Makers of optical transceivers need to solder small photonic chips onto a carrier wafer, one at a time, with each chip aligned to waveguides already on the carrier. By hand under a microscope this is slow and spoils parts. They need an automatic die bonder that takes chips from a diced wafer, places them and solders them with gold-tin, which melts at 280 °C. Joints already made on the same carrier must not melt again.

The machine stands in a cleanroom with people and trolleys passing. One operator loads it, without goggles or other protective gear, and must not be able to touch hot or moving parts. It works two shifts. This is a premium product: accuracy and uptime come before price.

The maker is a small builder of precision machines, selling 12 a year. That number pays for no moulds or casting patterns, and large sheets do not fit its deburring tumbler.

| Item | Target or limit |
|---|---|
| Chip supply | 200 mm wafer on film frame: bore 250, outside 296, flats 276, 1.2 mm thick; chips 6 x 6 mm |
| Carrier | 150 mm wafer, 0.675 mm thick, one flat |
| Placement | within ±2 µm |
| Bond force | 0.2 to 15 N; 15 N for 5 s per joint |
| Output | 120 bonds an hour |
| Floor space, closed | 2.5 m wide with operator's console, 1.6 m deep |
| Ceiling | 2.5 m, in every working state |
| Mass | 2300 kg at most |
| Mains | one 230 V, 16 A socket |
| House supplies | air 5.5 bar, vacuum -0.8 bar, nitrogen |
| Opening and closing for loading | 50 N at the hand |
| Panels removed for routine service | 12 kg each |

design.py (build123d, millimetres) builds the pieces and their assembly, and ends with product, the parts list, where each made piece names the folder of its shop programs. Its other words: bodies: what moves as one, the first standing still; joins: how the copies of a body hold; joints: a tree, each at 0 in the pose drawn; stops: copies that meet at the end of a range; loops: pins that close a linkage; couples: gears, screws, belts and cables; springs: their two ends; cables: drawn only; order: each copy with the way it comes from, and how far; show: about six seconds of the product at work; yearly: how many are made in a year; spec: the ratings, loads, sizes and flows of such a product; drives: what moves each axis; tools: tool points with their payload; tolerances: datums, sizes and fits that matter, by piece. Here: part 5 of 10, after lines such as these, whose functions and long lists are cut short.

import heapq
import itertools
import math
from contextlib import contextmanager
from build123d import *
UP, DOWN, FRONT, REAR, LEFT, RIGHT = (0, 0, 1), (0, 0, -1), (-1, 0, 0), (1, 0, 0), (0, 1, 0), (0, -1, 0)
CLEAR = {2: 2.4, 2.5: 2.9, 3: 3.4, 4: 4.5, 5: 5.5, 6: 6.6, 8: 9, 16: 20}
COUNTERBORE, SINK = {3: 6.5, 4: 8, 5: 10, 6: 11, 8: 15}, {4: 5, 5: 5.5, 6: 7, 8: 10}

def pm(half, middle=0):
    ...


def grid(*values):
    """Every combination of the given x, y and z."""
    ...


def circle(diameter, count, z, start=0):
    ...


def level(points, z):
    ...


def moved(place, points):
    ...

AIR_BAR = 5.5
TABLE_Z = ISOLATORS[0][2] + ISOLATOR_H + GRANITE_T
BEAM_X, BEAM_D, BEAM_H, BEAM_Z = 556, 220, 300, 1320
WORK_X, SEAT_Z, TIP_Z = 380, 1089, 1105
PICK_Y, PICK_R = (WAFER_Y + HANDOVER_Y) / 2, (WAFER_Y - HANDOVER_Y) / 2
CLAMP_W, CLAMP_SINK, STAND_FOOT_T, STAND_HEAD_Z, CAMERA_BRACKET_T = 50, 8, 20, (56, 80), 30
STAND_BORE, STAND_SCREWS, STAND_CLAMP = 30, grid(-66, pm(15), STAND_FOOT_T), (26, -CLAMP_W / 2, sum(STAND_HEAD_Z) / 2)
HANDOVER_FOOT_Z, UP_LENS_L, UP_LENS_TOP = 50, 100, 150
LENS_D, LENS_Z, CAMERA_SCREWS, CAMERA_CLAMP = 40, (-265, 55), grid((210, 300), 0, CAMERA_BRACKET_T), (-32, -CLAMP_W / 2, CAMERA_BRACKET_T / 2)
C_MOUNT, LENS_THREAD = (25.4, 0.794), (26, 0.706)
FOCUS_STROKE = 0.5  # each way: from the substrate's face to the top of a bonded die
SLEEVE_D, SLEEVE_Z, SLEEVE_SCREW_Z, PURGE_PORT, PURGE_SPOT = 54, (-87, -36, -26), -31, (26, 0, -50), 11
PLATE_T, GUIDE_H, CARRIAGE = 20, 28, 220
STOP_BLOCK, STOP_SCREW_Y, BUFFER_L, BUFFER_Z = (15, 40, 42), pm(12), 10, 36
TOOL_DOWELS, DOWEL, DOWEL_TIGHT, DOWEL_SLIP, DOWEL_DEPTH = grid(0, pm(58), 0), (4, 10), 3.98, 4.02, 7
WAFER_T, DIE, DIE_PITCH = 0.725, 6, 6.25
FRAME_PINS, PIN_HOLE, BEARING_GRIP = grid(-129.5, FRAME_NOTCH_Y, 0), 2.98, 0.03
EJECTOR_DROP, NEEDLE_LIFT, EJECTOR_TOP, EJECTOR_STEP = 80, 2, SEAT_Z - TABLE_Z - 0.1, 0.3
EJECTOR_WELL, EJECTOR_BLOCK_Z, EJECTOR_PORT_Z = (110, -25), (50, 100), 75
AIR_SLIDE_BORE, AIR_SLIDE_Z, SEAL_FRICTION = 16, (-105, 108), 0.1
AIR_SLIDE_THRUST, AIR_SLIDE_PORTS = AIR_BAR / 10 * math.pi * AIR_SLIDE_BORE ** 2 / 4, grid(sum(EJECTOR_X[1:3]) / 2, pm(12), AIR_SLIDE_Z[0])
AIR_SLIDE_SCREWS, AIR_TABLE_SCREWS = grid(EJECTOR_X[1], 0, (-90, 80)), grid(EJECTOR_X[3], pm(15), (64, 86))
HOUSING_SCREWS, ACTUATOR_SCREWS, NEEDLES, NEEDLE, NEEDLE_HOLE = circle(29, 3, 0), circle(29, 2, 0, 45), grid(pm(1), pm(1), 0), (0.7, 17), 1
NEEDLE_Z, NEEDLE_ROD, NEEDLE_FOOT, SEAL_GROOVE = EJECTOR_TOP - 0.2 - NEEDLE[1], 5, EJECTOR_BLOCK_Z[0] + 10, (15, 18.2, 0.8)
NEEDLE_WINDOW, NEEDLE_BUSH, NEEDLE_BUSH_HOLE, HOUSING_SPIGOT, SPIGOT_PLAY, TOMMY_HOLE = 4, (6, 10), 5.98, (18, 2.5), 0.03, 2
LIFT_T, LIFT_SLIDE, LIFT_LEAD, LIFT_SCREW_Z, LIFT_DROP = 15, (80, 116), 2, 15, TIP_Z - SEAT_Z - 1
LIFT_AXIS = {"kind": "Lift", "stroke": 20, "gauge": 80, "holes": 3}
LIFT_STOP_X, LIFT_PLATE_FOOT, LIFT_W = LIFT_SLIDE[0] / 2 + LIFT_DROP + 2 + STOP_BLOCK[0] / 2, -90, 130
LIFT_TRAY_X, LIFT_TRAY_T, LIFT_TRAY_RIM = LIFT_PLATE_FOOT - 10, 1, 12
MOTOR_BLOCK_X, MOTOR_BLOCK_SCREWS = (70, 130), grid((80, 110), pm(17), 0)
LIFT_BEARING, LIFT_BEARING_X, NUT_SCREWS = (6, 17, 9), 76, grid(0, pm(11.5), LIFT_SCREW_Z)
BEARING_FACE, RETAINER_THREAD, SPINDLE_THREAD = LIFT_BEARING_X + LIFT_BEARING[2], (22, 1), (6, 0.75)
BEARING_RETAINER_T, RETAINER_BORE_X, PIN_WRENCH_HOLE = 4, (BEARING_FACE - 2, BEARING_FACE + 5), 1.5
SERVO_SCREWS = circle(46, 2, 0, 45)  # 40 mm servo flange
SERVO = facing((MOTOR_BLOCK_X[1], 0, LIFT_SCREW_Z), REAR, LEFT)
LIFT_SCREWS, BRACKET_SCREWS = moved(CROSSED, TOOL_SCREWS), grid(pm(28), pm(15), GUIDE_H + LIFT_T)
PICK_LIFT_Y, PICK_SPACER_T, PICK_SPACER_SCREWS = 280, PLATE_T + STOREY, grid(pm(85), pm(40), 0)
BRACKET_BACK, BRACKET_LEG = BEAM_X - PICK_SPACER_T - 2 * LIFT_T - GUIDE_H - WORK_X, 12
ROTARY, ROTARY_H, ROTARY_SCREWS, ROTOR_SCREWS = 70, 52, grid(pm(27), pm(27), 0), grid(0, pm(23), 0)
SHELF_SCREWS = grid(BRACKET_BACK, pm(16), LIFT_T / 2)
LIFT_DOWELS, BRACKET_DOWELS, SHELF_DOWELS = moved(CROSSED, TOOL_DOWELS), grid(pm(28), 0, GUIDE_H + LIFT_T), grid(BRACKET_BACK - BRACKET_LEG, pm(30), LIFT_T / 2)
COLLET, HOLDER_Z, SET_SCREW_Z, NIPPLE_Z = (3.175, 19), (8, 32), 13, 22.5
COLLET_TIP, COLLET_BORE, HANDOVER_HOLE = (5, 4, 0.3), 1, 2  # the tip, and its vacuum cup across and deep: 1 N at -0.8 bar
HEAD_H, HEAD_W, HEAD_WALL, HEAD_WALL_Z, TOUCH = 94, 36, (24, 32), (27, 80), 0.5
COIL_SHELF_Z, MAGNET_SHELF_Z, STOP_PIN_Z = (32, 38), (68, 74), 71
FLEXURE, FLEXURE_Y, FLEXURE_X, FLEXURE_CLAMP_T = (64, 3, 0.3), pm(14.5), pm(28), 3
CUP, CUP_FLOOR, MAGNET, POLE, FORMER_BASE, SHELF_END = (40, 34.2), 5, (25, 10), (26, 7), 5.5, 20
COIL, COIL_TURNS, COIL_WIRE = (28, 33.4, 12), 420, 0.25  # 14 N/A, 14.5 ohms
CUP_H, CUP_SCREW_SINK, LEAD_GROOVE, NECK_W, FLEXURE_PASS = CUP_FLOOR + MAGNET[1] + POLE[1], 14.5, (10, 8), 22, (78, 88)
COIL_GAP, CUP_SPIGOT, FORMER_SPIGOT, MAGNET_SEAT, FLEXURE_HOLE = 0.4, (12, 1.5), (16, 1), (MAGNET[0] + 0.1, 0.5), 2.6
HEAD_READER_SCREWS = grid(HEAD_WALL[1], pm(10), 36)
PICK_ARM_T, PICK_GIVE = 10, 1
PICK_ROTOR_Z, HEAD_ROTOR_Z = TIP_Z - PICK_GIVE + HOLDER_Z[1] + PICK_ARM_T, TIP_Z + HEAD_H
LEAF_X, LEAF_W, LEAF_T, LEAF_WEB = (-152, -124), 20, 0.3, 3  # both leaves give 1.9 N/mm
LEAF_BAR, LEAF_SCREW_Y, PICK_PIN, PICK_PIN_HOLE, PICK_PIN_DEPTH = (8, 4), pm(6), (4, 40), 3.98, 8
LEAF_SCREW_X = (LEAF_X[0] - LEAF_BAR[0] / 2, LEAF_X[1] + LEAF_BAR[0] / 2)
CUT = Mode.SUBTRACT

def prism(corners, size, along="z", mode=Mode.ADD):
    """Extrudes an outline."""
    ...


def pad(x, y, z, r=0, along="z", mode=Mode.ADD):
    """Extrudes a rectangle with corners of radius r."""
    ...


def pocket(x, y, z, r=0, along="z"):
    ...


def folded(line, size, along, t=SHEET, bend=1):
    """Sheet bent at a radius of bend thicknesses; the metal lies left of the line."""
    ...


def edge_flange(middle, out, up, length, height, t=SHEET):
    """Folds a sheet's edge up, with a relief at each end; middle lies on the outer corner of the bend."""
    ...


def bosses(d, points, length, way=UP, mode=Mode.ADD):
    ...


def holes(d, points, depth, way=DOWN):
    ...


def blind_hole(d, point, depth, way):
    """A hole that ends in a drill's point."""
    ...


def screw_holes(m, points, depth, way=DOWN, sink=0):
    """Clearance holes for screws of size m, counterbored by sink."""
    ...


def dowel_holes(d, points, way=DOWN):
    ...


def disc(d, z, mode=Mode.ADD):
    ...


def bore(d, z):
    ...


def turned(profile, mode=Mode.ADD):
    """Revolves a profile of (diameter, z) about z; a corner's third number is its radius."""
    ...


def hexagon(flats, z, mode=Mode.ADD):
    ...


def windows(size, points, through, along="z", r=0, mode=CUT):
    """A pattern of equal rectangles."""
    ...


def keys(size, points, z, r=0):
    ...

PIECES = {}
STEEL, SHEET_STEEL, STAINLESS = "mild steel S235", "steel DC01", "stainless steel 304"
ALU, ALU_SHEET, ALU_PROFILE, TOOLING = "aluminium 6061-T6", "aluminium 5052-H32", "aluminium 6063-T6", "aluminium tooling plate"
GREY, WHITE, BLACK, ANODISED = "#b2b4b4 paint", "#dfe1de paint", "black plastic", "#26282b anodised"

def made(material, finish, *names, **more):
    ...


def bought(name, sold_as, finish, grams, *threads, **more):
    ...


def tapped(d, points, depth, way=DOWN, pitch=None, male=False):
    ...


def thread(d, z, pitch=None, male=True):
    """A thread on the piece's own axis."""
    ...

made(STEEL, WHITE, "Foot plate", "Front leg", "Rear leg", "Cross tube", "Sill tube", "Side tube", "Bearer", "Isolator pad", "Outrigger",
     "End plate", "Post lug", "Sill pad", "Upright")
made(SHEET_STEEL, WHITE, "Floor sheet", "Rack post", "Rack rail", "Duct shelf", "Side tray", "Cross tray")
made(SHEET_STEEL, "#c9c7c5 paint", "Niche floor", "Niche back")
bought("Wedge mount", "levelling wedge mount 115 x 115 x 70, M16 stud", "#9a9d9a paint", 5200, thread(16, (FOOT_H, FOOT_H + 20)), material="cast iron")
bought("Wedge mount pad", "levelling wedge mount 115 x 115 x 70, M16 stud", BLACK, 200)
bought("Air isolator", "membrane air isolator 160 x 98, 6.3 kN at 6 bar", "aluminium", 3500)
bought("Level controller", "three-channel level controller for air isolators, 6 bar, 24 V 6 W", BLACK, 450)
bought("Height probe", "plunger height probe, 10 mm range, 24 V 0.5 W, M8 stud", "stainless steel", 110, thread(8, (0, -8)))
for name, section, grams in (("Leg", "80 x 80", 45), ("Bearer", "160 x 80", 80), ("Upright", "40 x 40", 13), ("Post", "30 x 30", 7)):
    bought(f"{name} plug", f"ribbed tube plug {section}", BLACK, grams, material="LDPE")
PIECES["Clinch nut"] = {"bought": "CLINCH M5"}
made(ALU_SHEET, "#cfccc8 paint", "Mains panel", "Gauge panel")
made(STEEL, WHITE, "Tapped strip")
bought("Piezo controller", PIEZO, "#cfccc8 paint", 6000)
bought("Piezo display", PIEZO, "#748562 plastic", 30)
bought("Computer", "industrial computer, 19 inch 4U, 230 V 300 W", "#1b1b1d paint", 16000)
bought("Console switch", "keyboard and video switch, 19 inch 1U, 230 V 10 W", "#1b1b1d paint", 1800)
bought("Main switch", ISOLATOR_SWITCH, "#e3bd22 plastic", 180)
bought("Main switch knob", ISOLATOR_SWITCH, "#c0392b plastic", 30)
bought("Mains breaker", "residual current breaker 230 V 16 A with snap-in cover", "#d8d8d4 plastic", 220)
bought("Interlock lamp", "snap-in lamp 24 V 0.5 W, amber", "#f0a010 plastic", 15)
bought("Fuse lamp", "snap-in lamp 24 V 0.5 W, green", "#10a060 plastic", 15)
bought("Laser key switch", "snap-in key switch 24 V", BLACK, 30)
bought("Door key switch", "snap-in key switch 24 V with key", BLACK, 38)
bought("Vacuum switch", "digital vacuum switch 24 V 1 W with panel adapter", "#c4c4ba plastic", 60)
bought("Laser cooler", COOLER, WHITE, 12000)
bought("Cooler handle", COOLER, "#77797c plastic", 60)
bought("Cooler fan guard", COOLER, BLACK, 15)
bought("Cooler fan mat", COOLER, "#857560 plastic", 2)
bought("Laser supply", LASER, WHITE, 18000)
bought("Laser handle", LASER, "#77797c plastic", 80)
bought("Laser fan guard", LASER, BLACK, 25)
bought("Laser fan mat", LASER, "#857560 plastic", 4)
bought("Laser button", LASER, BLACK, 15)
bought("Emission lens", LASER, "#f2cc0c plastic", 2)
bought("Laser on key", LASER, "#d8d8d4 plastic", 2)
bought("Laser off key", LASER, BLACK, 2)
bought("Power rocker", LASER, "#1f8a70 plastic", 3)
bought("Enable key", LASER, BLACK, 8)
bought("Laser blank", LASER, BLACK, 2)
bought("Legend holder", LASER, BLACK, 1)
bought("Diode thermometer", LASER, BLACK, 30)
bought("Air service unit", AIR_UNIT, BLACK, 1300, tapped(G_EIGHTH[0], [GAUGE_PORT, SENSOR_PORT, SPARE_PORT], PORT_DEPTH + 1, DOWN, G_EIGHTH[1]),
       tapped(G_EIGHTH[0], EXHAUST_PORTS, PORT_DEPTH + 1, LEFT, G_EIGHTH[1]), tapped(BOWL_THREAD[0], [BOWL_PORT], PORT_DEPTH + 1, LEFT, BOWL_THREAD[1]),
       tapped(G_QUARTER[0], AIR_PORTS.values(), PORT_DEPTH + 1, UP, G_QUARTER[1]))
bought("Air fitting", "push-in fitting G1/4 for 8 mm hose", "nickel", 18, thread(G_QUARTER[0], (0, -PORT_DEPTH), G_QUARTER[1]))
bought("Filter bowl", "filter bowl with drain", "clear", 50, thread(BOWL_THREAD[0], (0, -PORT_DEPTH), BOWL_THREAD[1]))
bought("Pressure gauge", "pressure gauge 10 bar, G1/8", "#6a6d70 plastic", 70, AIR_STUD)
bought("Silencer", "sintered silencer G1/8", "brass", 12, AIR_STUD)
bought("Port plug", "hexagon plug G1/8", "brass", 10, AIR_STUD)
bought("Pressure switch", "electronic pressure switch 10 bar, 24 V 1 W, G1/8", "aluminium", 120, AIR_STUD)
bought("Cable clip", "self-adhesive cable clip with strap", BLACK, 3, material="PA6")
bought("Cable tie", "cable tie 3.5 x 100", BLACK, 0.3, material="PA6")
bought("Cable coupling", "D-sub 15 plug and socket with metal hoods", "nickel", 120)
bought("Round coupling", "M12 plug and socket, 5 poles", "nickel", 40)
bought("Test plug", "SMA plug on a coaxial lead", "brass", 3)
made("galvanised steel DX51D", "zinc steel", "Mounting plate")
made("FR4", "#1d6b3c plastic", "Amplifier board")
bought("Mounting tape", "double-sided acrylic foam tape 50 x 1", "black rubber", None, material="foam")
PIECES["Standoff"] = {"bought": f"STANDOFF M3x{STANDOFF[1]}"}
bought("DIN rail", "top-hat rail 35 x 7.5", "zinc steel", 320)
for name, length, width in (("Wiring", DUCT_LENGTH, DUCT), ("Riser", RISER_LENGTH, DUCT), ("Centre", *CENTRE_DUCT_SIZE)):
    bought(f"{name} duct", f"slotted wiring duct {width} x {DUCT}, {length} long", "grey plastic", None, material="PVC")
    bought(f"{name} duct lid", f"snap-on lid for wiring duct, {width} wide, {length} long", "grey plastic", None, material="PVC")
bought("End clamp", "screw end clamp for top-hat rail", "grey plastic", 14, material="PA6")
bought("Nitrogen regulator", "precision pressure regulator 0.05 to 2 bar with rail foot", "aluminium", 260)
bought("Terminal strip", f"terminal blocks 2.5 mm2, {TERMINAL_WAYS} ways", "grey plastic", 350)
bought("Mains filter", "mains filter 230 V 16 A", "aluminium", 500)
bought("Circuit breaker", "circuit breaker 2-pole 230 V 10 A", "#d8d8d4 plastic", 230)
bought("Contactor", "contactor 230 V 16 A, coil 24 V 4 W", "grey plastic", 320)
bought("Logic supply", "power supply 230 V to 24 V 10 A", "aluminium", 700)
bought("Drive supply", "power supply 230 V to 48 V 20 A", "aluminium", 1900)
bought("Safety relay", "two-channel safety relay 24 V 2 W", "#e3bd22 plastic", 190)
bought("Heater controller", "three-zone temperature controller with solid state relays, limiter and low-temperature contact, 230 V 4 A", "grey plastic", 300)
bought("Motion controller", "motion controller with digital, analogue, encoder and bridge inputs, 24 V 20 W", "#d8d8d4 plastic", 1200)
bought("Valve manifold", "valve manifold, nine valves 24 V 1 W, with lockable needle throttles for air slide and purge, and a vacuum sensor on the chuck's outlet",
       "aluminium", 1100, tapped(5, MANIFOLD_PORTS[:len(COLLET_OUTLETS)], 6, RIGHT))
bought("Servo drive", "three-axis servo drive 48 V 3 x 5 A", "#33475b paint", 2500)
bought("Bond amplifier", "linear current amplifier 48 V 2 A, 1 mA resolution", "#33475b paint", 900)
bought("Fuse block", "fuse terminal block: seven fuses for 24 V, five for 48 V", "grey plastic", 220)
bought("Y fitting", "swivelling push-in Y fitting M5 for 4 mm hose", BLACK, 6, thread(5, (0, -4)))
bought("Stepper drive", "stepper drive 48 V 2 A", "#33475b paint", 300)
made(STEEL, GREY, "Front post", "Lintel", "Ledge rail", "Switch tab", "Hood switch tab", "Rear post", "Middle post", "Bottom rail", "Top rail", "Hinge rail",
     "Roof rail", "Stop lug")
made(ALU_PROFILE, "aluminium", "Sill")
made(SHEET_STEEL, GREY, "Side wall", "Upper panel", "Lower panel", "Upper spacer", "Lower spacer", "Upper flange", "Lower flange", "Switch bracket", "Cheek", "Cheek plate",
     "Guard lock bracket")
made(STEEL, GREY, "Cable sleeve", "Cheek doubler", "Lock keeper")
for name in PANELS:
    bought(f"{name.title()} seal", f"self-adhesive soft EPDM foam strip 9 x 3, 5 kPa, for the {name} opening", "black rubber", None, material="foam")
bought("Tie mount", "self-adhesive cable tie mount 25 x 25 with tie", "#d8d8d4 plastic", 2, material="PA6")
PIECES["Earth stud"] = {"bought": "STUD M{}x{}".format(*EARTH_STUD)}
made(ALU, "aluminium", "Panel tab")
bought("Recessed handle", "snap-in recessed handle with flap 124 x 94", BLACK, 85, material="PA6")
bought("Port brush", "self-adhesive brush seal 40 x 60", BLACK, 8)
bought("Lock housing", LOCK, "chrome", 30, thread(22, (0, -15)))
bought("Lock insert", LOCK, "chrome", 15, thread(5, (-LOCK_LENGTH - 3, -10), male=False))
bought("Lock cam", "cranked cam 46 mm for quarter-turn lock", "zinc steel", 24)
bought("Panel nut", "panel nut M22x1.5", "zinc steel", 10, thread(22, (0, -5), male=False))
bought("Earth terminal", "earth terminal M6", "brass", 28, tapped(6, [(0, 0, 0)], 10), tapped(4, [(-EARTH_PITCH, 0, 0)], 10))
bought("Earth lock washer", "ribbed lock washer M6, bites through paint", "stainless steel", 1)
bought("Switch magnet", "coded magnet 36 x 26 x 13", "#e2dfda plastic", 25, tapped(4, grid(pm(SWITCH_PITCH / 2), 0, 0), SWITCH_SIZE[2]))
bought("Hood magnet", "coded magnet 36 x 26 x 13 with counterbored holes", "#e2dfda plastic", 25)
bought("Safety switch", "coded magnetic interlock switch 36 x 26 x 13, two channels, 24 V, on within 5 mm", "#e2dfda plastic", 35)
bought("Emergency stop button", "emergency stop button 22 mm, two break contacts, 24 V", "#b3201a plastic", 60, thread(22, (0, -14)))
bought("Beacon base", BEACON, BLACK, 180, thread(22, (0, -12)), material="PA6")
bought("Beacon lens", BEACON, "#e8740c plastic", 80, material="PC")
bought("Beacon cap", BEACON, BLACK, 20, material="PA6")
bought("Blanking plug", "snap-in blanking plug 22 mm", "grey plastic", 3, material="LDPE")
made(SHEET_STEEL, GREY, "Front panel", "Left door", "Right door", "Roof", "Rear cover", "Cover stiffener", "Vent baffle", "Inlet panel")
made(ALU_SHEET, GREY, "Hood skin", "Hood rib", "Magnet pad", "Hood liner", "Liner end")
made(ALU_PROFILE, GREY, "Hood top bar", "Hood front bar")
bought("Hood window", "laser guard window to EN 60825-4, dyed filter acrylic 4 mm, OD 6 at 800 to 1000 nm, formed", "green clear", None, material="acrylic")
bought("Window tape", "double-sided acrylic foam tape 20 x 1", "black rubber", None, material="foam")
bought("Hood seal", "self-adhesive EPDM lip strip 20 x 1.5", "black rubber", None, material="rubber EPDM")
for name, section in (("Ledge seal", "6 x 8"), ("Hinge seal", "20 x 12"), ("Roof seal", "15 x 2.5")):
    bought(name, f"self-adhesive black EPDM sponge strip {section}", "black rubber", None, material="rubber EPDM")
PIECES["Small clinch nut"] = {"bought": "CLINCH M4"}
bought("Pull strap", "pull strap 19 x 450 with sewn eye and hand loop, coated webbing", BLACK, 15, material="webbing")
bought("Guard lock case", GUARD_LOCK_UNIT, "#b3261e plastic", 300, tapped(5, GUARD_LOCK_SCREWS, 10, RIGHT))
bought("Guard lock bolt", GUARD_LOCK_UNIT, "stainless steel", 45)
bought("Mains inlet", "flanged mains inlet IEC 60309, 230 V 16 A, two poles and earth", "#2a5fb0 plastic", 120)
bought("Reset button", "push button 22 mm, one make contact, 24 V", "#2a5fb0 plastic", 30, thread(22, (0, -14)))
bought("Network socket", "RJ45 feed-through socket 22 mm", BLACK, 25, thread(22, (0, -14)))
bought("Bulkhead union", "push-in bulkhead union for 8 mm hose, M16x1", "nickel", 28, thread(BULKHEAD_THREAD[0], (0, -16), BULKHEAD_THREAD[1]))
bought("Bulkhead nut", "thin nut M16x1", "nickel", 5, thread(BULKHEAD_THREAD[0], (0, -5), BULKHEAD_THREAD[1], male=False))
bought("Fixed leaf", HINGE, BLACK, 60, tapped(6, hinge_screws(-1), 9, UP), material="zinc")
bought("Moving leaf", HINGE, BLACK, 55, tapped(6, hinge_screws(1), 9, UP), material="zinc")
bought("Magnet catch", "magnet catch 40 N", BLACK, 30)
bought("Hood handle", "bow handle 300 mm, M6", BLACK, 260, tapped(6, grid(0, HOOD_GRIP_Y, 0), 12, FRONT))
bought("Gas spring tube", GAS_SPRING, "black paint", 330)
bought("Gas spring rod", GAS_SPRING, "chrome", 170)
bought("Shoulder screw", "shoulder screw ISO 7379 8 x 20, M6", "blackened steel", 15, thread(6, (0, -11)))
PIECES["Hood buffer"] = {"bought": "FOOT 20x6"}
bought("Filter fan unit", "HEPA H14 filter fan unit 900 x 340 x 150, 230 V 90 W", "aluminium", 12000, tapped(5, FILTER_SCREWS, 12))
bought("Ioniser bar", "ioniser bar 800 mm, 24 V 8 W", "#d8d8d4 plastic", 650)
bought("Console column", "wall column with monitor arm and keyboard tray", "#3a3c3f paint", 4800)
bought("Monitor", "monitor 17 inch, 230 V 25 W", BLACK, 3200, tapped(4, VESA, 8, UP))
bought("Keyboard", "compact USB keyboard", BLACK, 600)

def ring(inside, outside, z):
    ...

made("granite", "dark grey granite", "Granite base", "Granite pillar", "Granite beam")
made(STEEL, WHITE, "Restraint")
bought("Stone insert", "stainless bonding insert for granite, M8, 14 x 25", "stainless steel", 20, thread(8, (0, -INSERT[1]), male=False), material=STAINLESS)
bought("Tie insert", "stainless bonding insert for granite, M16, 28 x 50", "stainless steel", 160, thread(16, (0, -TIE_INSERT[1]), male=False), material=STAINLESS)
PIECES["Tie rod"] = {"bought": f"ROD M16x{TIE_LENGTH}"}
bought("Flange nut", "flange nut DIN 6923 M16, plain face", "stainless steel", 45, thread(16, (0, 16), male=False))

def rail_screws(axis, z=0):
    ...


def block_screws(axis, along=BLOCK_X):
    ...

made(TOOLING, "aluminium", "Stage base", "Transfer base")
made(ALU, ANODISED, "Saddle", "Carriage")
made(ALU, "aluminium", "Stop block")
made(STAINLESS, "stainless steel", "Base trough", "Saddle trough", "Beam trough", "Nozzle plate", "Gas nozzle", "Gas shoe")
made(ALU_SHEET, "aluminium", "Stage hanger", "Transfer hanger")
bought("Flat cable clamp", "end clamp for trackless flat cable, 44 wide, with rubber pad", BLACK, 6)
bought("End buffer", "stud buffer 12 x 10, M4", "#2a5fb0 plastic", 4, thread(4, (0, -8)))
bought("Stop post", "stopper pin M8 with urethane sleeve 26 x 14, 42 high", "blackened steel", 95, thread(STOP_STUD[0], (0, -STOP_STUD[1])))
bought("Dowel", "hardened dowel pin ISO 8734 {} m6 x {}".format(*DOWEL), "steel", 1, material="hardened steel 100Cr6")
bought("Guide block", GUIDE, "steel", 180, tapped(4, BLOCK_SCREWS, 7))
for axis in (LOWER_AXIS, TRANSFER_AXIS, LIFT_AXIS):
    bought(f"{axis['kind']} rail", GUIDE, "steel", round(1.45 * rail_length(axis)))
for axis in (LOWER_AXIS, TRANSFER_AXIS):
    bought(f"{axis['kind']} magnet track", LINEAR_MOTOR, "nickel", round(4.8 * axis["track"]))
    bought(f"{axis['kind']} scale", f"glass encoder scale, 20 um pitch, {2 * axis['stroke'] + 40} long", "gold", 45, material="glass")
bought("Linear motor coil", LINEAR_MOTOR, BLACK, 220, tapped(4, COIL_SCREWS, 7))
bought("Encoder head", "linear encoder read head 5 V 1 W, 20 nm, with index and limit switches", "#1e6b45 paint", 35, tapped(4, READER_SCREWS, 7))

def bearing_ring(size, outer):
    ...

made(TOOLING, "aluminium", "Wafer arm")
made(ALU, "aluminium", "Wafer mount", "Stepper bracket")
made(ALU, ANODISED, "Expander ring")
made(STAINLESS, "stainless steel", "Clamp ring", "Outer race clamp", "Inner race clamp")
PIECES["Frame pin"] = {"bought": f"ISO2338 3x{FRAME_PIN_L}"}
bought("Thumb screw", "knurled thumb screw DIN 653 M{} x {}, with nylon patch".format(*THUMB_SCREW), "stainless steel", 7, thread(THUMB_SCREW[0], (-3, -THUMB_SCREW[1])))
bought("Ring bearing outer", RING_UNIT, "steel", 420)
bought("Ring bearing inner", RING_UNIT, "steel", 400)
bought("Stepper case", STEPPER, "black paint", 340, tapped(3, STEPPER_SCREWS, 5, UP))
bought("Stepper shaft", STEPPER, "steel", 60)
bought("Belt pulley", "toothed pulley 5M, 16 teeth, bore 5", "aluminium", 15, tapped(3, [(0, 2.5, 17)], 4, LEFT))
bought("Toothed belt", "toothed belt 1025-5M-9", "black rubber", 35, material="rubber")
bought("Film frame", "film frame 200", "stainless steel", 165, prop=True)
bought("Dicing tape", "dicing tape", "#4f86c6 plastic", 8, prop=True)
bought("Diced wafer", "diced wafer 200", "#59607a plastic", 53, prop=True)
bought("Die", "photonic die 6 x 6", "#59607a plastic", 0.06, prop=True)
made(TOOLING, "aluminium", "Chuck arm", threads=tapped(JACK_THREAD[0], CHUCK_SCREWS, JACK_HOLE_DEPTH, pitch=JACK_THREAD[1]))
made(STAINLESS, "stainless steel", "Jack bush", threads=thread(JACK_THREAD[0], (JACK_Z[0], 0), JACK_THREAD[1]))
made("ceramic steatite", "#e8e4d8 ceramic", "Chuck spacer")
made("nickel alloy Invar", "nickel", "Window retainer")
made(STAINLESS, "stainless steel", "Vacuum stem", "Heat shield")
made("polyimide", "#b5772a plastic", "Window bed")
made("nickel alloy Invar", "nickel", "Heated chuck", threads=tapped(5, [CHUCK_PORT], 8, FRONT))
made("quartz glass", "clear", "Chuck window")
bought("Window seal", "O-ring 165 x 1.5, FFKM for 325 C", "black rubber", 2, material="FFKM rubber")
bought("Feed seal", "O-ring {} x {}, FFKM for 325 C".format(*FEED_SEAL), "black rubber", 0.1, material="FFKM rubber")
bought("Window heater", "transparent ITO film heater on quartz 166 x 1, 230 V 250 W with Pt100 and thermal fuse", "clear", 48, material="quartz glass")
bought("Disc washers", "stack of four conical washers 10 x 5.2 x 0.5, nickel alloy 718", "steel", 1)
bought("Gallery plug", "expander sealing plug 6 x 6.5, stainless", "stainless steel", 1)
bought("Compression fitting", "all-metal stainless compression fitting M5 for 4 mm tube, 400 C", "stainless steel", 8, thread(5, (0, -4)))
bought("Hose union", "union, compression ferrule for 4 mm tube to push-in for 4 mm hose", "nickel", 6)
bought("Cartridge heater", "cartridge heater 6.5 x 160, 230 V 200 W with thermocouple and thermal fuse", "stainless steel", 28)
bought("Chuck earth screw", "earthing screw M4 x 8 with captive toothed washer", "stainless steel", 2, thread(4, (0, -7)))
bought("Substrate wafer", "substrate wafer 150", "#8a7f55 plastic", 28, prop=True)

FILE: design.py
def make_needle_bush():
    """Guides the needle chuck and seals by its gap."""
    (d, length), inside = NEEDLE_BUSH, NEEDLE_ROD + 0.04
    with BuildPart() as part:
        turned([(inside, -length), (d, -length), (d, 0), (8, 0), (8, 0.5), (inside, 0.5)])
    return part.part


def make_ejector_housing():
    """Centred by its spigot; all four needles pass one opening, at whatever angle their chuck stands."""
    spigot, foot = HOUSING_SPIGOT[0] - SPIGOT_PLAY, EJECTOR_BLOCK_Z[1] - HOUSING_SPIGOT[1] + 0.5
    base, rim, (inner, outer, depth) = EJECTOR_BLOCK_Z[1], EJECTOR_TOP - EJECTOR_STEP, SEAL_GROOVE
    with BuildPart() as part:
        turned([(14, foot), (spigot, foot), (spigot, base), (38, base), (38, base + 4), (20, base + 4), (20, rim), (DIE - 0.6, rim), (DIE - 0.6, EJECTOR_TOP),
                (NEEDLE_WINDOW, EJECTOR_TOP), (NEEDLE_WINDOW, rim - 2), (14, rim - 2)])
        turned([(inner, rim), (inner, rim - depth), (outer, rim - depth), (outer, rim)], CUT)
        holes(NEEDLE_HOLE, circle(8, 8, EJECTOR_TOP), 3)
        screw_holes(3, level(HOUSING_SCREWS, base), 4, UP)
    return part.part


def make_ejector_seal():
    with BuildPart() as part:
        Torus(8.5, 0.5)
    return part.part


def make_needle_chuck():
    foot, top = NEEDLE_FOOT, NEEDLE_Z + 6
    with BuildPart() as part:
        turned([(0, foot - 5), (3, foot - 5), (3, foot - 1.3), (2.3, foot - 1.3), (2.3, foot), (NEEDLE_ROD, foot), (NEEDLE_ROD, top), (0, top)])
        holes(NEEDLE[0] + 0.05, level(NEEDLES, top), 6)
        holes(TOMMY_HOLE, [(NEEDLE_ROD / 2, 0, EJECTOR_BLOCK_Z[1] + 12)], NEEDLE_ROD, FRONT)
    return part.part


def make_ejector_needle():
    d, length = NEEDLE
    with BuildPart() as part:
        turned([(0, 0), (d, 0), (d, length - 2), (0.1, length), (0, length)])
    return part.part


def make_needle_actuator_case():
    with BuildPart() as part:
        turned([(0, -44), (22, -44), (22, -4), (38, -4), (38, 0), (10 - SPIGOT_PLAY, 0), (10 - SPIGOT_PLAY, 3), (6.1, 3),
                (6.1, NEEDLE_LIFT - 20), (16.1, NEEDLE_LIFT - 20), (16.1, -34), (0, -34)])
        screw_holes(3, ACTUATOR_SCREWS, 4)
    return part.part


def make_needle_actuator_rod():
    with BuildPart() as part:
        turned([(0, -34), (16, -34), (16, -20), (6, -20), (6, 10), (3, 10), (3, 3), (0, 3)])
    return part.part


def make_push_in_fitting():
    with BuildPart() as part:
        turned([(2.5, -4), (5, -4), (5, 0), (9, 0), (9, 15), (4, 15), (4, 3), (2.5, 3)])
    return part.part


def make_elbow_fitting():
    with BuildPart() as part:
        turned([(0, -4), (5, -4), (5, 0), (9.5, 0), (9.5, 12), (0, 12)])
        bosses(9, [(0, 0, 7)], 17, REAR)
        bore(2.5, (-4, 8.5))
        holes(2, [(0, 0, 7)], 5, REAR)
        holes(4, [(5, 0, 7)], 12, REAR)
    return part.part


AIR_SLIDE = f"guided pneumatic slide cylinder, bore {AIR_SLIDE_BORE}, stroke {EJECTOR_DROP}, {int(AIR_SLIDE_THRUST)} N at {AIR_BAR} bar, with push-in ports and reed switches"
NEEDLE_DRIVE = "voice coil actuator 24 V, 8 N, with encoder"
made(ALU, "aluminium", "Ejector foot", "Ejector plate", "Ejector block")
made(STAINLESS, "stainless steel", "Ejector housing")
made(STAINLESS, "stainless steel", "Needle chuck", threads=thread(3, (NEEDLE_FOOT - 1.3, NEEDLE_FOOT - 5)))
bought("Air slide body", AIR_SLIDE, "aluminium", 700, tapped(5, AIR_SLIDE_SCREWS, 10, REAR))
bought("Air slide table", AIR_SLIDE, "steel", 150, tapped(4, AIR_TABLE_SCREWS, 8, FRONT))
bought("Needle actuator case", NEEDLE_DRIVE, "nickel", 110)
bought("Needle actuator rod", NEEDLE_DRIVE, "steel", 15, thread(3, (10, 3), male=False))
bought("Ejector needle", "carbide ejector needle 0.7 x 17", "steel", None, material="tungsten carbide")
bought("Needle bush", "dry-running flanged plain bush 5 x 6 x 10, filled PEEK", "#b9a888 plastic", 0.2, material="PEEK")
bought("Push in fitting", "push-in fitting M5 for 4 mm hose", "nickel", 4, thread(5, (0, -4)))
bought("Elbow fitting", "swivel push-in elbow M5 for 4 mm hose", "nickel", 6, thread(5, (0, -4)))
PIECES["Ejector seal"] = {"bought": "ORING 16x1"}


# ======== Ball screw lifts and rotary drives

def make_lift_plate():
    with BuildPart() as part:
        pad((LIFT_PLATE_FOOT, MOTOR_BLOCK_X[1] - 12), LIFT_W, (-LIFT_T, 0), 4)
        holes(4, rail_screws(LIFT_AXIS), LIFT_T)
        holes(5, grid(-LIFT_STOP_X, STOP_SCREW_Y, 0), LIFT_T)
        screw_holes(6, LIFT_SCREWS, LIFT_T, sink=SINK[6])
        screw_holes(4, level(MOTOR_BLOCK_SCREWS, -LIFT_T), LIFT_T, UP, sink=SINK[4])
        dowel_holes(DOWEL_SLIP, level(LIFT_DOWELS, -LIFT_T), UP)
    return part.part


def make_lift_tray():
    """Catches what falls from a lift's screw and rails; its tongue lies under the stop block."""
    depth, rim, screws = GUIDE_H + LIFT_T - 2, LIFT_TRAY_RIM, -LIFT_STOP_X - LIFT_TRAY_X
    top = screws + STOP_BLOCK[0] / 2
    with BuildPart() as part:
        folded([(0, top), (0, 0), (depth, 0), (depth, rim)], LIFT_W, "y", LIFT_TRAY_T)
        for side in pm(1):
            pocket((0, LIFT_TRAY_T), (side * STOP_BLOCK[1] / 2, side * LIFT_W / 2), (rim, top))
            edge_flange((depth / 2, side * LIFT_W / 2, 0), (0, side, 0), UP, depth - 12, rim, LIFT_TRAY_T)
        screw_holes(5, grid(0, STOP_SCREW_Y, screws), LIFT_TRAY_T, REAR)
    return part.part


def make_lift_slide():
    top = GUIDE_H + LIFT_T
    with BuildPart() as part:
        pad(*LIFT_SLIDE, (GUIDE_H, top), 4)
        pad((0, 20), 34, (2, GUIDE_H))  # lug for the ball nut
        holes(16.1, [(0, 0, LIFT_SCREW_Z)], 20, REAR)
        holes(3, NUT_SCREWS, 10, REAR)
        screw_holes(4, level(block_screws(LIFT_AXIS, 0), top), LIFT_T, sink=SINK[4])
        holes(5, BRACKET_SCREWS, LIFT_T)
        dowel_holes(DOWEL_TIGHT, BRACKET_DOWELS)
    return part.part


def make_motor_block():
    start, end = MOTOR_BLOCK_X
    centre = [(end, 0, LIFT_SCREW_Z)]
    with BuildPart() as part:
        prism([(start, 0), (end - 11, 0), (end - 11, -7), (end, -7), (end, 43), (start, 43)], 44, "y")
        holes(14, centre, end - start, FRONT)
        holes(LIFT_BEARING[1] - 0.02, centre, end - LIFT_BEARING_X, FRONT)
        holes(RETAINER_THREAD[0], centre, end - RETAINER_BORE_X[0], FRONT)
        holes(24, centre, end - RETAINER_BORE_X[1], FRONT)
        holes(30.05, centre, 3, FRONT)
        holes(10, grid((96, 113), -22, LIFT_SCREW_Z + 4), 44, LEFT)  # reach the coupling's screws
        holes(4, moved(SERVO, SERVO_SCREWS), 9.5, FRONT)
        holes(4, MOTOR_BLOCK_SCREWS, 9, UP)
        holes(4, [(start, 0, BUFFER_Z)], 11, REAR)
    return part.part


def make_ball_screw():
    with BuildPart() as part:
        turned([(0, -30), (8, -30), (8, LIFT_BEARING_X), (6, LIFT_BEARING_X), (6, RETAINER_BORE_X[1]), (5, RETAINER_BORE_X[1]), (5, 100), (0, 100)])
    return part.part


def make_ball_nut():
    with BuildPart() as part:
        disc(16, (0, 22))
        pad(29, 18, (-4, 0), 5)
        bore(8.1, (-4, 22))
        screw_holes(3, [(y, 0, 0) for _, y, _ in NUT_SCREWS], 4)
    return part.part


def make_lift_bearing_outer():
    return bearing_ring(LIFT_BEARING, True)


def make_lift_bearing_inner():
    return bearing_ring(LIFT_BEARING, False)


def make_bearing_retainer():
    """A threaded ring that clamps the bearing's outer ring in the motor block."""
    with BuildPart() as part:
        disc(RETAINER_THREAD[0], (0, BEARING_RETAINER_T))
        bore(13, (0, BEARING_RETAINER_T))
        holes(PIN_WRENCH_HOLE, circle(17, 2, 0), BEARING_RETAINER_T, UP)
    return part.part


def make_shaft_coupling():
    with BuildPart() as part:
        turned([(5, 0), (20, 0), (20, 9), (17, 9), (17, 18), (20, 18), (20, 27), (8, 27), (8, 12), (5, 12)])
    return part.part


def make_servo_case():
    with BuildPart() as part:
        pad(40, 40, (0, 110), 3)
        windows((9, 9), grid(pm(16.5), pm(16.5)), (5, 110))
        disc(30, (-2.5, 0))
        bore(8.1, (-2.5, 15))
        bore(18.2, (14.9, 50.1))
        screw_holes(4, SERVO_SCREWS, 5, UP)
    return part.part


def make_servo_shaft():
    with BuildPart() as part:
        disc(8, (-25, 15))
        disc(18, (15, 50))
    return part.part


def make_pick_spacer():
    with BuildPart() as part:
        pad(200, 130, (0, PICK_SPACER_T), 4)
        screw_holes(8, level(PICK_SPACER_SCREWS, PICK_SPACER_T), PICK_SPACER_T, sink=PICK_SPACER_T - 30)
        holes(6, level(LIFT_SCREWS, PICK_SPACER_T), 18)
        dowel_holes(DOWEL_TIGHT, level(LIFT_DOWELS, PICK_SPACER_T))
    return part.part

def make_rotary_shelf():
    face = BRACKET_BACK - BRACKET_LEG
    with BuildPart() as part:
        prism([(-ROTARY / 2, -ROTARY / 2, 6), (face, -ROTARY / 2), (face, ROTARY / 2), (-ROTARY / 2, ROTARY / 2, 6)], (0, LIFT_T))
        bore(20, (0, LIFT_T))
        screw_holes(4, ROTARY_SCREWS, LIFT_T, UP)
        holes(6, moved(Pos(-BRACKET_LEG, 0), SHELF_SCREWS), 19, FRONT)
        dowel_holes(DOWEL_TIGHT, SHELF_DOWELS, FRONT)
    return part.part


def rotary_bracket(offset, rotor_z):
    """Hangs a rotary drive's shelf from a lift's slide, which stands offset to the left."""
    half, rise = ROTARY / 2, BEAM_Z - rotor_z - ROTARY_H
    (low, top), face = pm(LIFT_SLIDE[0] / 2, rise), BRACKET_BACK - BRACKET_LEG
    head = [(offset + half, top, 4), (offset - half, top, 4)]
    with BuildPart() as part:
        prism([(-half, 0), (half, 0), *([(offset + half, low, 20), *head, (-half, 2 * LIFT_T, 20)] if offset else head)], (face, BRACKET_BACK), "x")
        screw_holes(6, SHELF_SCREWS, BRACKET_LEG, FRONT, sink=SINK[6])
        screw_holes(5, [(face, offset + v, rise + u) for u, v, _ in BRACKET_SCREWS], BRACKET_LEG, REAR)
        holes(DOWEL_SLIP, SHELF_DOWELS + [(face, offset + v, rise + u) for u, v, _ in BRACKET_DOWELS], BRACKET_LEG, REAR)
    return part.part


def make_head_bracket():
    return rotary_bracket(0, HEAD_ROTOR_Z)


def make_pick_bracket():
    return rotary_bracket(PICK_LIFT_Y - PICK_Y, PICK_ROTOR_Z)


def make_rotary_motor_case():
    with BuildPart() as part:
        pad(ROTARY, ROTARY, (8.5, ROTARY_H), 6)
        bore(30.1, (8.5, 16))
        bore(44.1, (15.95, 42.05))
        bore(12, (42, ROTARY_H))
        holes(4, level(ROTARY_SCREWS, ROTARY_H), 8)
    return part.part


def make_rotary_motor_rotor():
    with BuildPart() as part:
        turned([(12, 0), (58, 0), (58, 8), (30, 8), (30, 16), (44, 16), (44, 42), (12, 42)])
        holes(4, ROTOR_SCREWS, 7, UP)
    return part.part


BALL_SCREW, LIFT_UNIT = "ground ball screw 8 x 2 with flanged nut", "double-row angular contact bearing 6 x 17 x 9"
SERVO_MOTOR = "servo motor 40 mm, 48 V 50 W, 0.16 N m, with multi-turn absolute encoder and brake 0.3 N m"
ROTARY_MOTOR = "direct drive rotary motor 70 mm, 48 V, 0.4 N m, with bearing and encoder"
made(ALU, "aluminium", "Lift plate", "Lift slide", "Pick spacer", "Head bracket", "Pick bracket", "Rotary shelf")
made(ALU, "aluminium", "Motor block", threads=tapped(RETAINER_THREAD[0], [(RETAINER_BORE_X[1], 0, LIFT_SCREW_Z)], 5, FRONT, RETAINER_THREAD[1]))
made(STAINLESS, "stainless steel", "Bearing retainer", threads=thread(RETAINER_THREAD[0], (0, BEARING_RETAINER_T), RETAINER_THREAD[1]))
made(STAINLESS, "stainless steel", "Lift tray")
bought("Ball screw", BALL_SCREW, "steel", 48, thread(SPINDLE_THREAD[0], (BEARING_FACE - 1, RETAINER_BORE_X[1]), SPINDLE_THREAD[1]))
bought("Ball nut", BALL_SCREW, "steel", 38)
bought("Lift bearing outer", LIFT_UNIT, "steel", 6)
bought("Lift bearing inner", LIFT_UNIT, "steel", 4)
bought("Shaft coupling", "bellows clamp coupling 20 x 27, bores 5 and 8", "aluminium", 18)
bought("Servo case", SERVO_MOTOR, "black paint", 520)
bought("Servo shaft", SERVO_MOTOR, "steel", 80)
bought("Rotary motor case", ROTARY_MOTOR, "black paint", 520, tapped(4, level(ROTARY_SCREWS, ROTARY_H), 8))
bought("Rotary motor rotor", ROTARY_MOTOR, "steel", 260, tapped(4, ROTOR_SCREWS, 7, UP))


# ======== Pick arm

def make_pick_arm():
    end, neck, half = LEAF_X[1], LEAF_X[1] + 2 * LEAF_BAR[0], LEAF_W / 2
    with BuildPart() as part:
        prism([(20, -30, 10), (20, 30, 10), (-20, 30, 10), (neck, half, 20), (end, half), (end, -half), (neck, -half, 20), (-20, -30, 10)], (-PICK_ARM_T, 0))
        prism([(-32, 19, 5), (neck + 8, 5, 4), (neck + 8, -5, 4), (-32, -19, 5)], (-PICK_ARM_T, 0), mode=CUT)
        screw_holes(4, ROTOR_SCREWS, PICK_ARM_T)
        screw_holes(3, grid(LEAF_SCREW_X[1], LEAF_SCREW_Y, 0), PICK_ARM_T)
        blind_hole(PICK_PIN_HOLE, (end, 0, -PICK_ARM_T / 2), PICK_PIN_DEPTH + 3, REAR)
        bore(12, (-PICK_ARM_T, 0))  # vacuum hose and gauge lead
    return part.part


def make_hose_bush():
    with BuildPart() as part:
        turned([(10, -1.5), (15, -1.5), (15, 0), (12.3, 0), (12.3, PICK_ARM_T - 1), (11, PICK_ARM_T), (9, PICK_ARM_T), (9, -1)])
    return part.part


def make_pick_nose():
    """Carries the collet on two parallel leaves; the arm's pin ends its travel."""
    front, back, half = -PICK_R - 8, LEAF_X[0], LEAF_W / 2
    with BuildPart() as part:
        prism([(back, -half), (back, half), (front, half, 8), (front, -half, 8)], (-PICK_ARM_T, 0))
        holes(6, [(-PICK_R, 0, 0)], PICK_ARM_T)
        screw_holes(3, grid(LEAF_SCREW_X[0], LEAF_SCREW_Y, 0), PICK_ARM_T)
        blind_hole(PICK_PIN[0] + 2 * PICK_GIVE, (back, 0, -PICK_ARM_T / 2), 6, FRONT)
    return part.part


def make_pick_leaf():
    with BuildPart() as part:
        pad((LEAF_X[0] - LEAF_BAR[0], LEAF_X[1] + LEAF_BAR[0]), LEAF_W, (0, LEAF_T))
        pocket(LEAF_X, LEAF_W - 2 * LEAF_WEB, (0, LEAF_T), 1)
        screw_holes(3, grid(LEAF_SCREW_X, LEAF_SCREW_Y, 0), LEAF_T, UP)
    return part.part


def leaf_clamp(hole):
    width, t = LEAF_BAR
    with BuildPart() as part:
        pad(width, LEAF_W, (0, t))
        holes(hole, grid(0, LEAF_SCREW_Y, t), t)
    return part.part


def make_leaf_bar():
    return leaf_clamp(CLEAR[3])


def make_leaf_nut_bar():
    return leaf_clamp(3)


def make_pick_pin():
    with BuildPart() as part:
        disc(PICK_PIN[0], (0, PICK_PIN[1]))
    return part.part


def make_strain_gauge():
    with BuildPart() as part:
        pad(7, 2.4, (0, 0.2))
        pad((1.5, 3.5), 2.4, (0.2, 1))  # solder tabs
    return part.part


made(ALU, ANODISED, "Pick arm")
made(ALU, ANODISED, "Pick nose", threads=tapped(6, [(-PICK_R, 0, 0)], PICK_ARM_T))
made("beryllium copper", "copper", "Pick leaf", flexible=True)  # mill-hardened strip
made(STAINLESS, "stainless steel", "Leaf bar", "Leaf nut bar")
bought("Pick pin", "hardened dowel pin ISO 8734 {} m6 x {}".format(*PICK_PIN), "steel", 4, material="hardened steel 100Cr6")
bought("Hose bush", "rubber grommet bush 12 x 9 x 10", "black rubber", 1, material="rubber")
bought("Strain gauge", "foil strain gauge half bridge 350 ohm, 7 x 2.4, 5 V", "#b5772a plastic", 0.05)


# ======== Bond head

def flexure_holes(x):
    holes(2.5, grid(x, FLEXURE_Y, HEAD_WALL_Z[1]), 7)
    holes(2.5, grid(x, FLEXURE_Y, HEAD_WALL_Z[0]), 7, UP)


def make_head_support():
    (inner, outer), (low, high), (under, shelf), neck, r = HEAD_WALL, HEAD_WALL_Z, MAGNET_SHELF_Z, 10, 3.2
    with BuildPart() as part:
        prism([(inner, low), (outer, low), (outer, high), (inner, high), (inner, shelf, r), (neck, shelf, r), (neck, HEAD_H), (-neck, HEAD_H), (-neck, shelf, r),
               (-SHELF_END, shelf), (-SHELF_END, under), (inner, under, r)], HEAD_W, "y")
        pad(2 * neck, 58, (HEAD_H - 6, HEAD_H))
        for side in pm(1):
            pocket(2 * neck, (side * NECK_W / 2, side * HEAD_W / 2), FLEXURE_PASS)
        pocket(2 * neck, LEAD_GROOVE[0], (HEAD_H - LEAD_GROOVE[1], HEAD_H))
        screw_holes(4, level(ROTOR_SCREWS, HEAD_H), 6)
        screw_holes(4, [(0, 0, HEAD_H)], HEAD_H - under, sink=CUP_SCREW_SINK)
        bore(CUP_SPIGOT[0], (under, under + CUP_SPIGOT[1]))
        pocket(HEAD_WALL, 13, pm(5.5, HEAD_READER_SCREWS[0][2]), 2.2, "x")
        holes(2.5, HEAD_READER_SCREWS, 8, FRONT)
        holes(PIN_HOLE, [(-SHELF_END, 0, STOP_PIN_Z)], SHELF_END, REAR)
        flexure_holes(FLEXURE_X[1])
    return part.part


def make_head_body():
    wall = (-HEAD_WALL[1], -HEAD_WALL[0])
    with BuildPart() as part:
        pad(wall, HEAD_W, HEAD_WALL_Z)
        pad((wall[1], SHELF_END), 22, COIL_SHELF_Z)
        pocket(wall, 24, (43, 64), 3, "x")
        bore(6, COIL_SHELF_Z)
        bore(FORMER_SPIGOT[0], (COIL_SHELF_Z[1] - FORMER_SPIGOT[1], COIL_SHELF_Z[1]))
        holes(3 + 2 * TOUCH, [(wall[0], 0, STOP_PIN_Z)], 8, REAR)
        flexure_holes(FLEXURE_X[0])
    return part.part


def make_flexure():
    length, width, t = FLEXURE
    with BuildPart() as part:
        pad(length, width, (0, t))
        keys((8, 7), grid(FLEXURE_X, 0), (0, t))
        holes(FLEXURE_HOLE, grid(FLEXURE_X, 0, t), t)
    return part.part


def make_flexure_clamp():
    with BuildPart() as part:
        pad(8, HEAD_W, (0, FLEXURE_CLAMP_T))
        screw_holes(2.5, grid(0, FLEXURE_Y, 0), FLEXURE_CLAMP_T, UP)
    return part.part


def make_magnet_cup():
    spigot, high, (seat, rim) = CUP_SPIGOT[0] - SPIGOT_PLAY, CUP_SPIGOT[1] - 0.2, MAGNET_SEAT
    with BuildPart() as part:
        turned([(4, high), (spigot, high), (spigot, 0), (CUP[0], 0), (CUP[0], -CUP_H), (CUP[1], -CUP_H), (CUP[1], -CUP_FLOOR - rim),
                (seat, -CUP_FLOOR - rim), (seat, -CUP_FLOOR), (4, -CUP_FLOOR)])
    return part.part


def make_head_magnet():
    with BuildPart() as part:
        disc(MAGNET[0], (0, MAGNET[1]))
    return part.part


def make_pole_piece():
    with BuildPart() as part:
        disc(POLE[0], (0, POLE[1] + MAGNET_SEAT[1]))
        bore(MAGNET_SEAT[0], (POLE[1], POLE[1] + MAGNET_SEAT[1]))
    return part.part


def make_coil_former():
    (core, outside, height), inside = COIL, POLE[0] + 2 * COIL_GAP
    top, spigot, foot = FORMER_BASE + height + 1, FORMER_SPIGOT[0] - SPIGOT_PLAY, 0.1 - FORMER_SPIGOT[1]
    with BuildPart() as part:
        turned([(8, foot), (spigot, foot), (spigot, 0), (outside, 0), (outside, FORMER_BASE), (core, FORMER_BASE), (core, top), (inside, top), (inside, 3), (8, 3)])
    return part.part


def make_voice_coil():
    return ring(COIL[0] + 0.04, COIL[1], (0, COIL[2]))


def make_head_scale():
    with BuildPart() as part:
        pad((0, 1), 8, 6)
    return part.part


def make_head_encoder():
    with BuildPart() as part:
        pad((-10, 0), 12, 10, 1.5, "x")
        pad((0, 3), 26, 10)
        screw_holes(2.5, [(0, y, 0) for _, y, _ in HEAD_READER_SCREWS], 3, REAR)
    return part.part


def make_stop_pin():
    with BuildPart() as part:
        disc(3, (0, 20))
    return part.part


def make_collet_holder():
    bottom, top = HOLDER_Z
    with BuildPart() as part:
        turned([(3.2, bottom), (9, bottom), (11, bottom + 1), (11, top), (4.6, top), (4.6, top + 1.5), (6, top + 1.5), (6, top + 5.5), (0, top + 5.5),
                (0, NIPPLE_Z + 2), (1.5, NIPPLE_Z + 2), (1.5, COLLET[1]), (3.2, COLLET[1])])
        pocket((-6, -4.5), 11, pm(4, NIPPLE_Z))
        holes(3, [(2, 0, NIPPLE_Z)], 8, FRONT)
        holes(3, [(0, 6, SET_SCREW_Z)], 12, RIGHT)
    return part.part


def make_collet():
    (d, length), (tip, cup, depth) = COLLET, COLLET_TIP
    with BuildPart() as part:
        turned([(cup, 0), (tip, 0), (tip, 3), (d, 5), (d, length), (COLLET_BORE, length), (COLLET_BORE, depth), (cup, depth)])
    return part.part


def make_hose_nipple():
    with BuildPart() as part:
        turned([(1.2, -3), (3, -3), (3, 0), (5, 0), (5, 2.5), (2.4, 2.5), (2.8, 6), (2, 8), (1.2, 8)])
    return part.part


made(ALU, ANODISED, "Head support")
made(ALU, "aluminium", "Head body", threads=thread(6, (COIL_SHELF_Z[0], COIL_SHELF_Z[1] - FORMER_SPIGOT[1]), male=False))
made("beryllium copper", "copper", "Flexure", flexible=True)  # mill-hardened strip
made(STAINLESS, "stainless steel", "Flexure clamp")
made(STAINLESS, "stainless steel", "Collet holder", threads=thread(6, (HOLDER_Z[1] + 1.5, HOLDER_Z[1] + 5.5)))
made("free-cutting steel 11SMnPb30", "nickel", "Magnet cup", "Pole piece")
made("PEEK", "#b9a888 plastic", "Coil former")
made("copper winding", "copper", "Voice coil")
PIECES["Head magnet"] = {"bought": "MAGNET {}x{}".format(*MAGNET)}
bought("Stop pin", "hardened dowel pin ISO 8734 3 m6 x 20", "steel", 1, material="hardened steel 100Cr6")
bought("Head scale", "glass encoder scale 6 x 8", "gold", 0.2, material="glass")
bought("Head encoder", "miniature linear encoder read head 5 V 0.2 W", BLACK, 4)
bought("Collet", "carbide die collet for 6 mm dies, shank 3.175 x 19, tip 5 with vacuum cup 4, bore 1", "steel", None, material="tungsten carbide")
bought("Hose nipple", "barbed nipple M3 for 2 mm bore hose", "nickel", 0.7, thread(3, (0, -3)))


# ======== Cameras, laser lens and transfer stage

def clamp_slit(screw, reach, z):
    """A slit from the bore outward, with a screw across it."""
    pocket((0, reach), 2, z)
    holes(5, [screw], -2 * screw[1], LEFT)
    screw_holes(5, [screw], -screw[1], LEFT, sink=CLAMP_SINK)


def make_optic_stand():
    (under, top), heel, column, nose = STAND_HEAD_Z, -82, (-48, -24), 36
    with BuildPart() as part:
        prism([(heel, 0), (column[1], 0), (column[1], under, 7), (nose, under), (nose, top), (column[0], top), (column[0], STAND_FOOT_T, 9), (heel, STAND_FOOT_T)], CLAMP_W, "y")
        bore(STAND_BORE, STAND_HEAD_Z)
        clamp_slit(STAND_CLAMP, nose, STAND_HEAD_Z)
        screw_holes(8, STAND_SCREWS, STAND_FOOT_T)
    return part.part


def make_camera_bracket():
    nose, tail, z = -44, 320, (0, CAMERA_BRACKET_T)
    with BuildPart() as part:
        pad((nose, tail), CLAMP_W, z, 4)
        bore(LENS_D, z)
        clamp_slit(CAMERA_CLAMP, nose, z)
        screw_holes(8, CAMERA_SCREWS, CAMERA_BRACKET_T)
    return part.part


def make_transfer_stage():
    foot, top = HANDOVER_FOOT_Z, SEAT_Z - TABLE_Z
    with BuildPart() as part:
        turned([(5, foot), (STAND_BORE - 2, foot), (STAND_BORE, foot + 1), (STAND_BORE, top - 14), (16, top - 4), (16, top),
                (HANDOVER_HOLE, top), (HANDOVER_HOLE, top - 2.35), (4.2, top - 3), (4.2, foot + 8), (5, foot + 8)])
    return part.part


def make_laser_lens():
    with BuildPart() as part:
        turned([(0, 5), (9, 5), (9, 22), (STAND_BORE, 28), (STAND_BORE, 105), (25, 105), (25, 102), (0, 102)])
    return part.part


def lens_tube(d, z):
    """C-mount on top, objective thread below."""
    with BuildPart() as part:
        disc(d, z)
        disc(C_MOUNT[0], (z[1], z[1] + 4))
        bore(LENS_THREAD[0], (z[0], z[0] + 6))
    return part.part


def make_microscope_tube():
    return lens_tube(LENS_D, LENS_Z)


def make_macro_lens():
    """A whole imaging lens; the thread in its nose takes the ring light."""
    with BuildPart() as part:
        add(lens_tube(LENS_D, LENS_Z))
        disc(LENS_D + 4, (LENS_Z[0] + 15, LENS_Z[0] + 45))  # focusing ring
        disc(19, (LENS_Z[0] + 5, LENS_Z[0] + 6))  # front element
    return part.part


def make_upward_lens():
    return lens_tube(STAND_BORE, (0, UP_LENS_L))


def make_camera():
    with BuildPart() as part:
        pad(32, 32, (0, 42), 3)
        bore(C_MOUNT[0], (0, 6))
    return part.part


def make_ring_light():
    with BuildPart() as part:
        turned([(20, 5), (LENS_THREAD[0], 5), (LENS_THREAD[0], 0), (50, 0), (50, -15), (44, -15), (20, -4)])
    return part.part


def make_piezo_focus_case():
    low, high = pm(8 + FOCUS_STROKE, -18)
    with BuildPart() as part:
        turned([(18, 5), (LENS_THREAD[0], 5), (LENS_THREAD[0], 0), (46, 0), (46, -36), (32.1, -36), (32.1, low), (38.1, low), (38.1, high), (18, high)])
    return part.part


def make_piezo_focus_sleeve():
    with BuildPart() as part:
        turned([(18, -10), (38, -10), (38, -26), (32, -26), (32, -38), (LENS_THREAD[0], -38), (LENS_THREAD[0], -32), (18, -32)])
    return part.part


def make_objective():
    with BuildPart() as part:
        turned([(0, 5), (LENS_THREAD[0], 5), (LENS_THREAD[0], 0), (32, 0), (32, -38), (24, -44), (0, -44)])
    return part.part


def make_objective_sleeve():
    """Screens the objective from the hot chuck; air cools it and leaves by the hole that it looks through."""
    foot, seat, top = SLEEVE_Z
    with BuildPart() as part:
        turned([(20, foot), (SLEEVE_D, foot), (SLEEVE_D, top), (46.1, top), (46.1, seat), (38, seat), (38, foot + 2), (20, foot + 2)])
        holes(PURGE_SPOT, [PURGE_PORT], 2, REAR)
        holes(5, [PURGE_PORT], 10, FRONT)
        holes(3, [(-SLEEVE_D / 2, 0, SLEEVE_SCREW_Z)], 6, REAR)
    return part.part


def lens_threads(z):
    return thread(C_MOUNT[0], (z[1], z[1] + 4), C_MOUNT[1]) + thread(LENS_THREAD[0], (z[0], z[0] + 6), LENS_THREAD[1], male=False)


FOCUS, NOSE = f"piezo objective actuator, {2000 * FOCUS_STROKE:.0f} um, 130 V, with strain gauge encoder", thread(LENS_THREAD[0], (0, 5), LENS_THREAD[1])
made(ALU, ANODISED, "Optic stand", "Camera bracket")
made(ALU, "aluminium", "Objective sleeve")
made(STAINLESS, "stainless steel", "Transfer stage")
bought("Laser lens", "fibre focusing head 30 mm, working distance 85", "gold", 160)
bought("Microscope tube", "microscope tube lens 40 x 320 with coaxial light 24 V 3 W", "black paint", 620, lens_threads(LENS_Z))
bought("Macro lens", "macro imaging lens 0.5x, 40 x 320, working distance 115, with coaxial light 24 V 3 W", "black paint", 650, lens_threads(LENS_Z))
bought("Upward lens", "telecentric lens 1x, 30 x 100, working distance 40", "black paint", 140, lens_threads((0, UP_LENS_L)))
bought("Camera", "C-mount camera 12 V 3 W", "#2a5fb0 paint", 80, thread(C_MOUNT[0], (0, 6), C_MOUNT[1], male=False))
bought("Ring light", "LED ring light 50 mm, 24 V 2 W", "black paint", 40, NOSE)
bought("Piezo focus case", FOCUS, "aluminium", 180, NOSE)

bought("Piezo focus sleeve", FOCUS, "steel", 50, thread(LENS_THREAD[0], (-38, -32), LENS_THREAD[1], male=False))
bought("Objective", "objective 10x, working distance 33", "chrome", 200, NOSE)


# ======== Fasteners

CAP_HEADS = {2.5: (4.5, 2), 3: (5.5, 2.5), 4: (7, 3), 5: (8.5, 4), 6: (10, 5), 8: (13, 6), 16: (24, 14)}  # diameter, key
BUTTON_HEADS = {3: (5.7, 2), 4: (7.6, 2.5), 5: (9.5, 3), 6: (10.5, 4), 8: (14, 5)}
PAN_HEADS = {4: 3.1, 6: 4.6}  # height
NUTS, WASHERS = {4: (7, 3.2), 6: (10, 5.2), 16: (24, 16)}, {6: (6.4, 12, 1.6), 8: (8.4, 16, 1.6)}
STANDARDS = {"Cap screw": "ISO4762", "Button screw": "ISO7380", "Pan screw": "ISO7045", "Set screw": "ISO4026", "Nut": "ISO4032", "Washer": "ISO7089",
             "Thread lock screw": "ISO7380", "Thread lock nut": "ISO4035"}  # these two are coated with adhesive, DIN 267-27


def make_cap_screw(m, length):
    head, key = CAP_HEADS[m]
    with BuildPart() as part:
        turned([(0, -length), (m, -length), (m, 0), (head, 0), (head, m), (0, m)])
        hexagon(key, (0.45 * m, m), CUT)
    return part.part
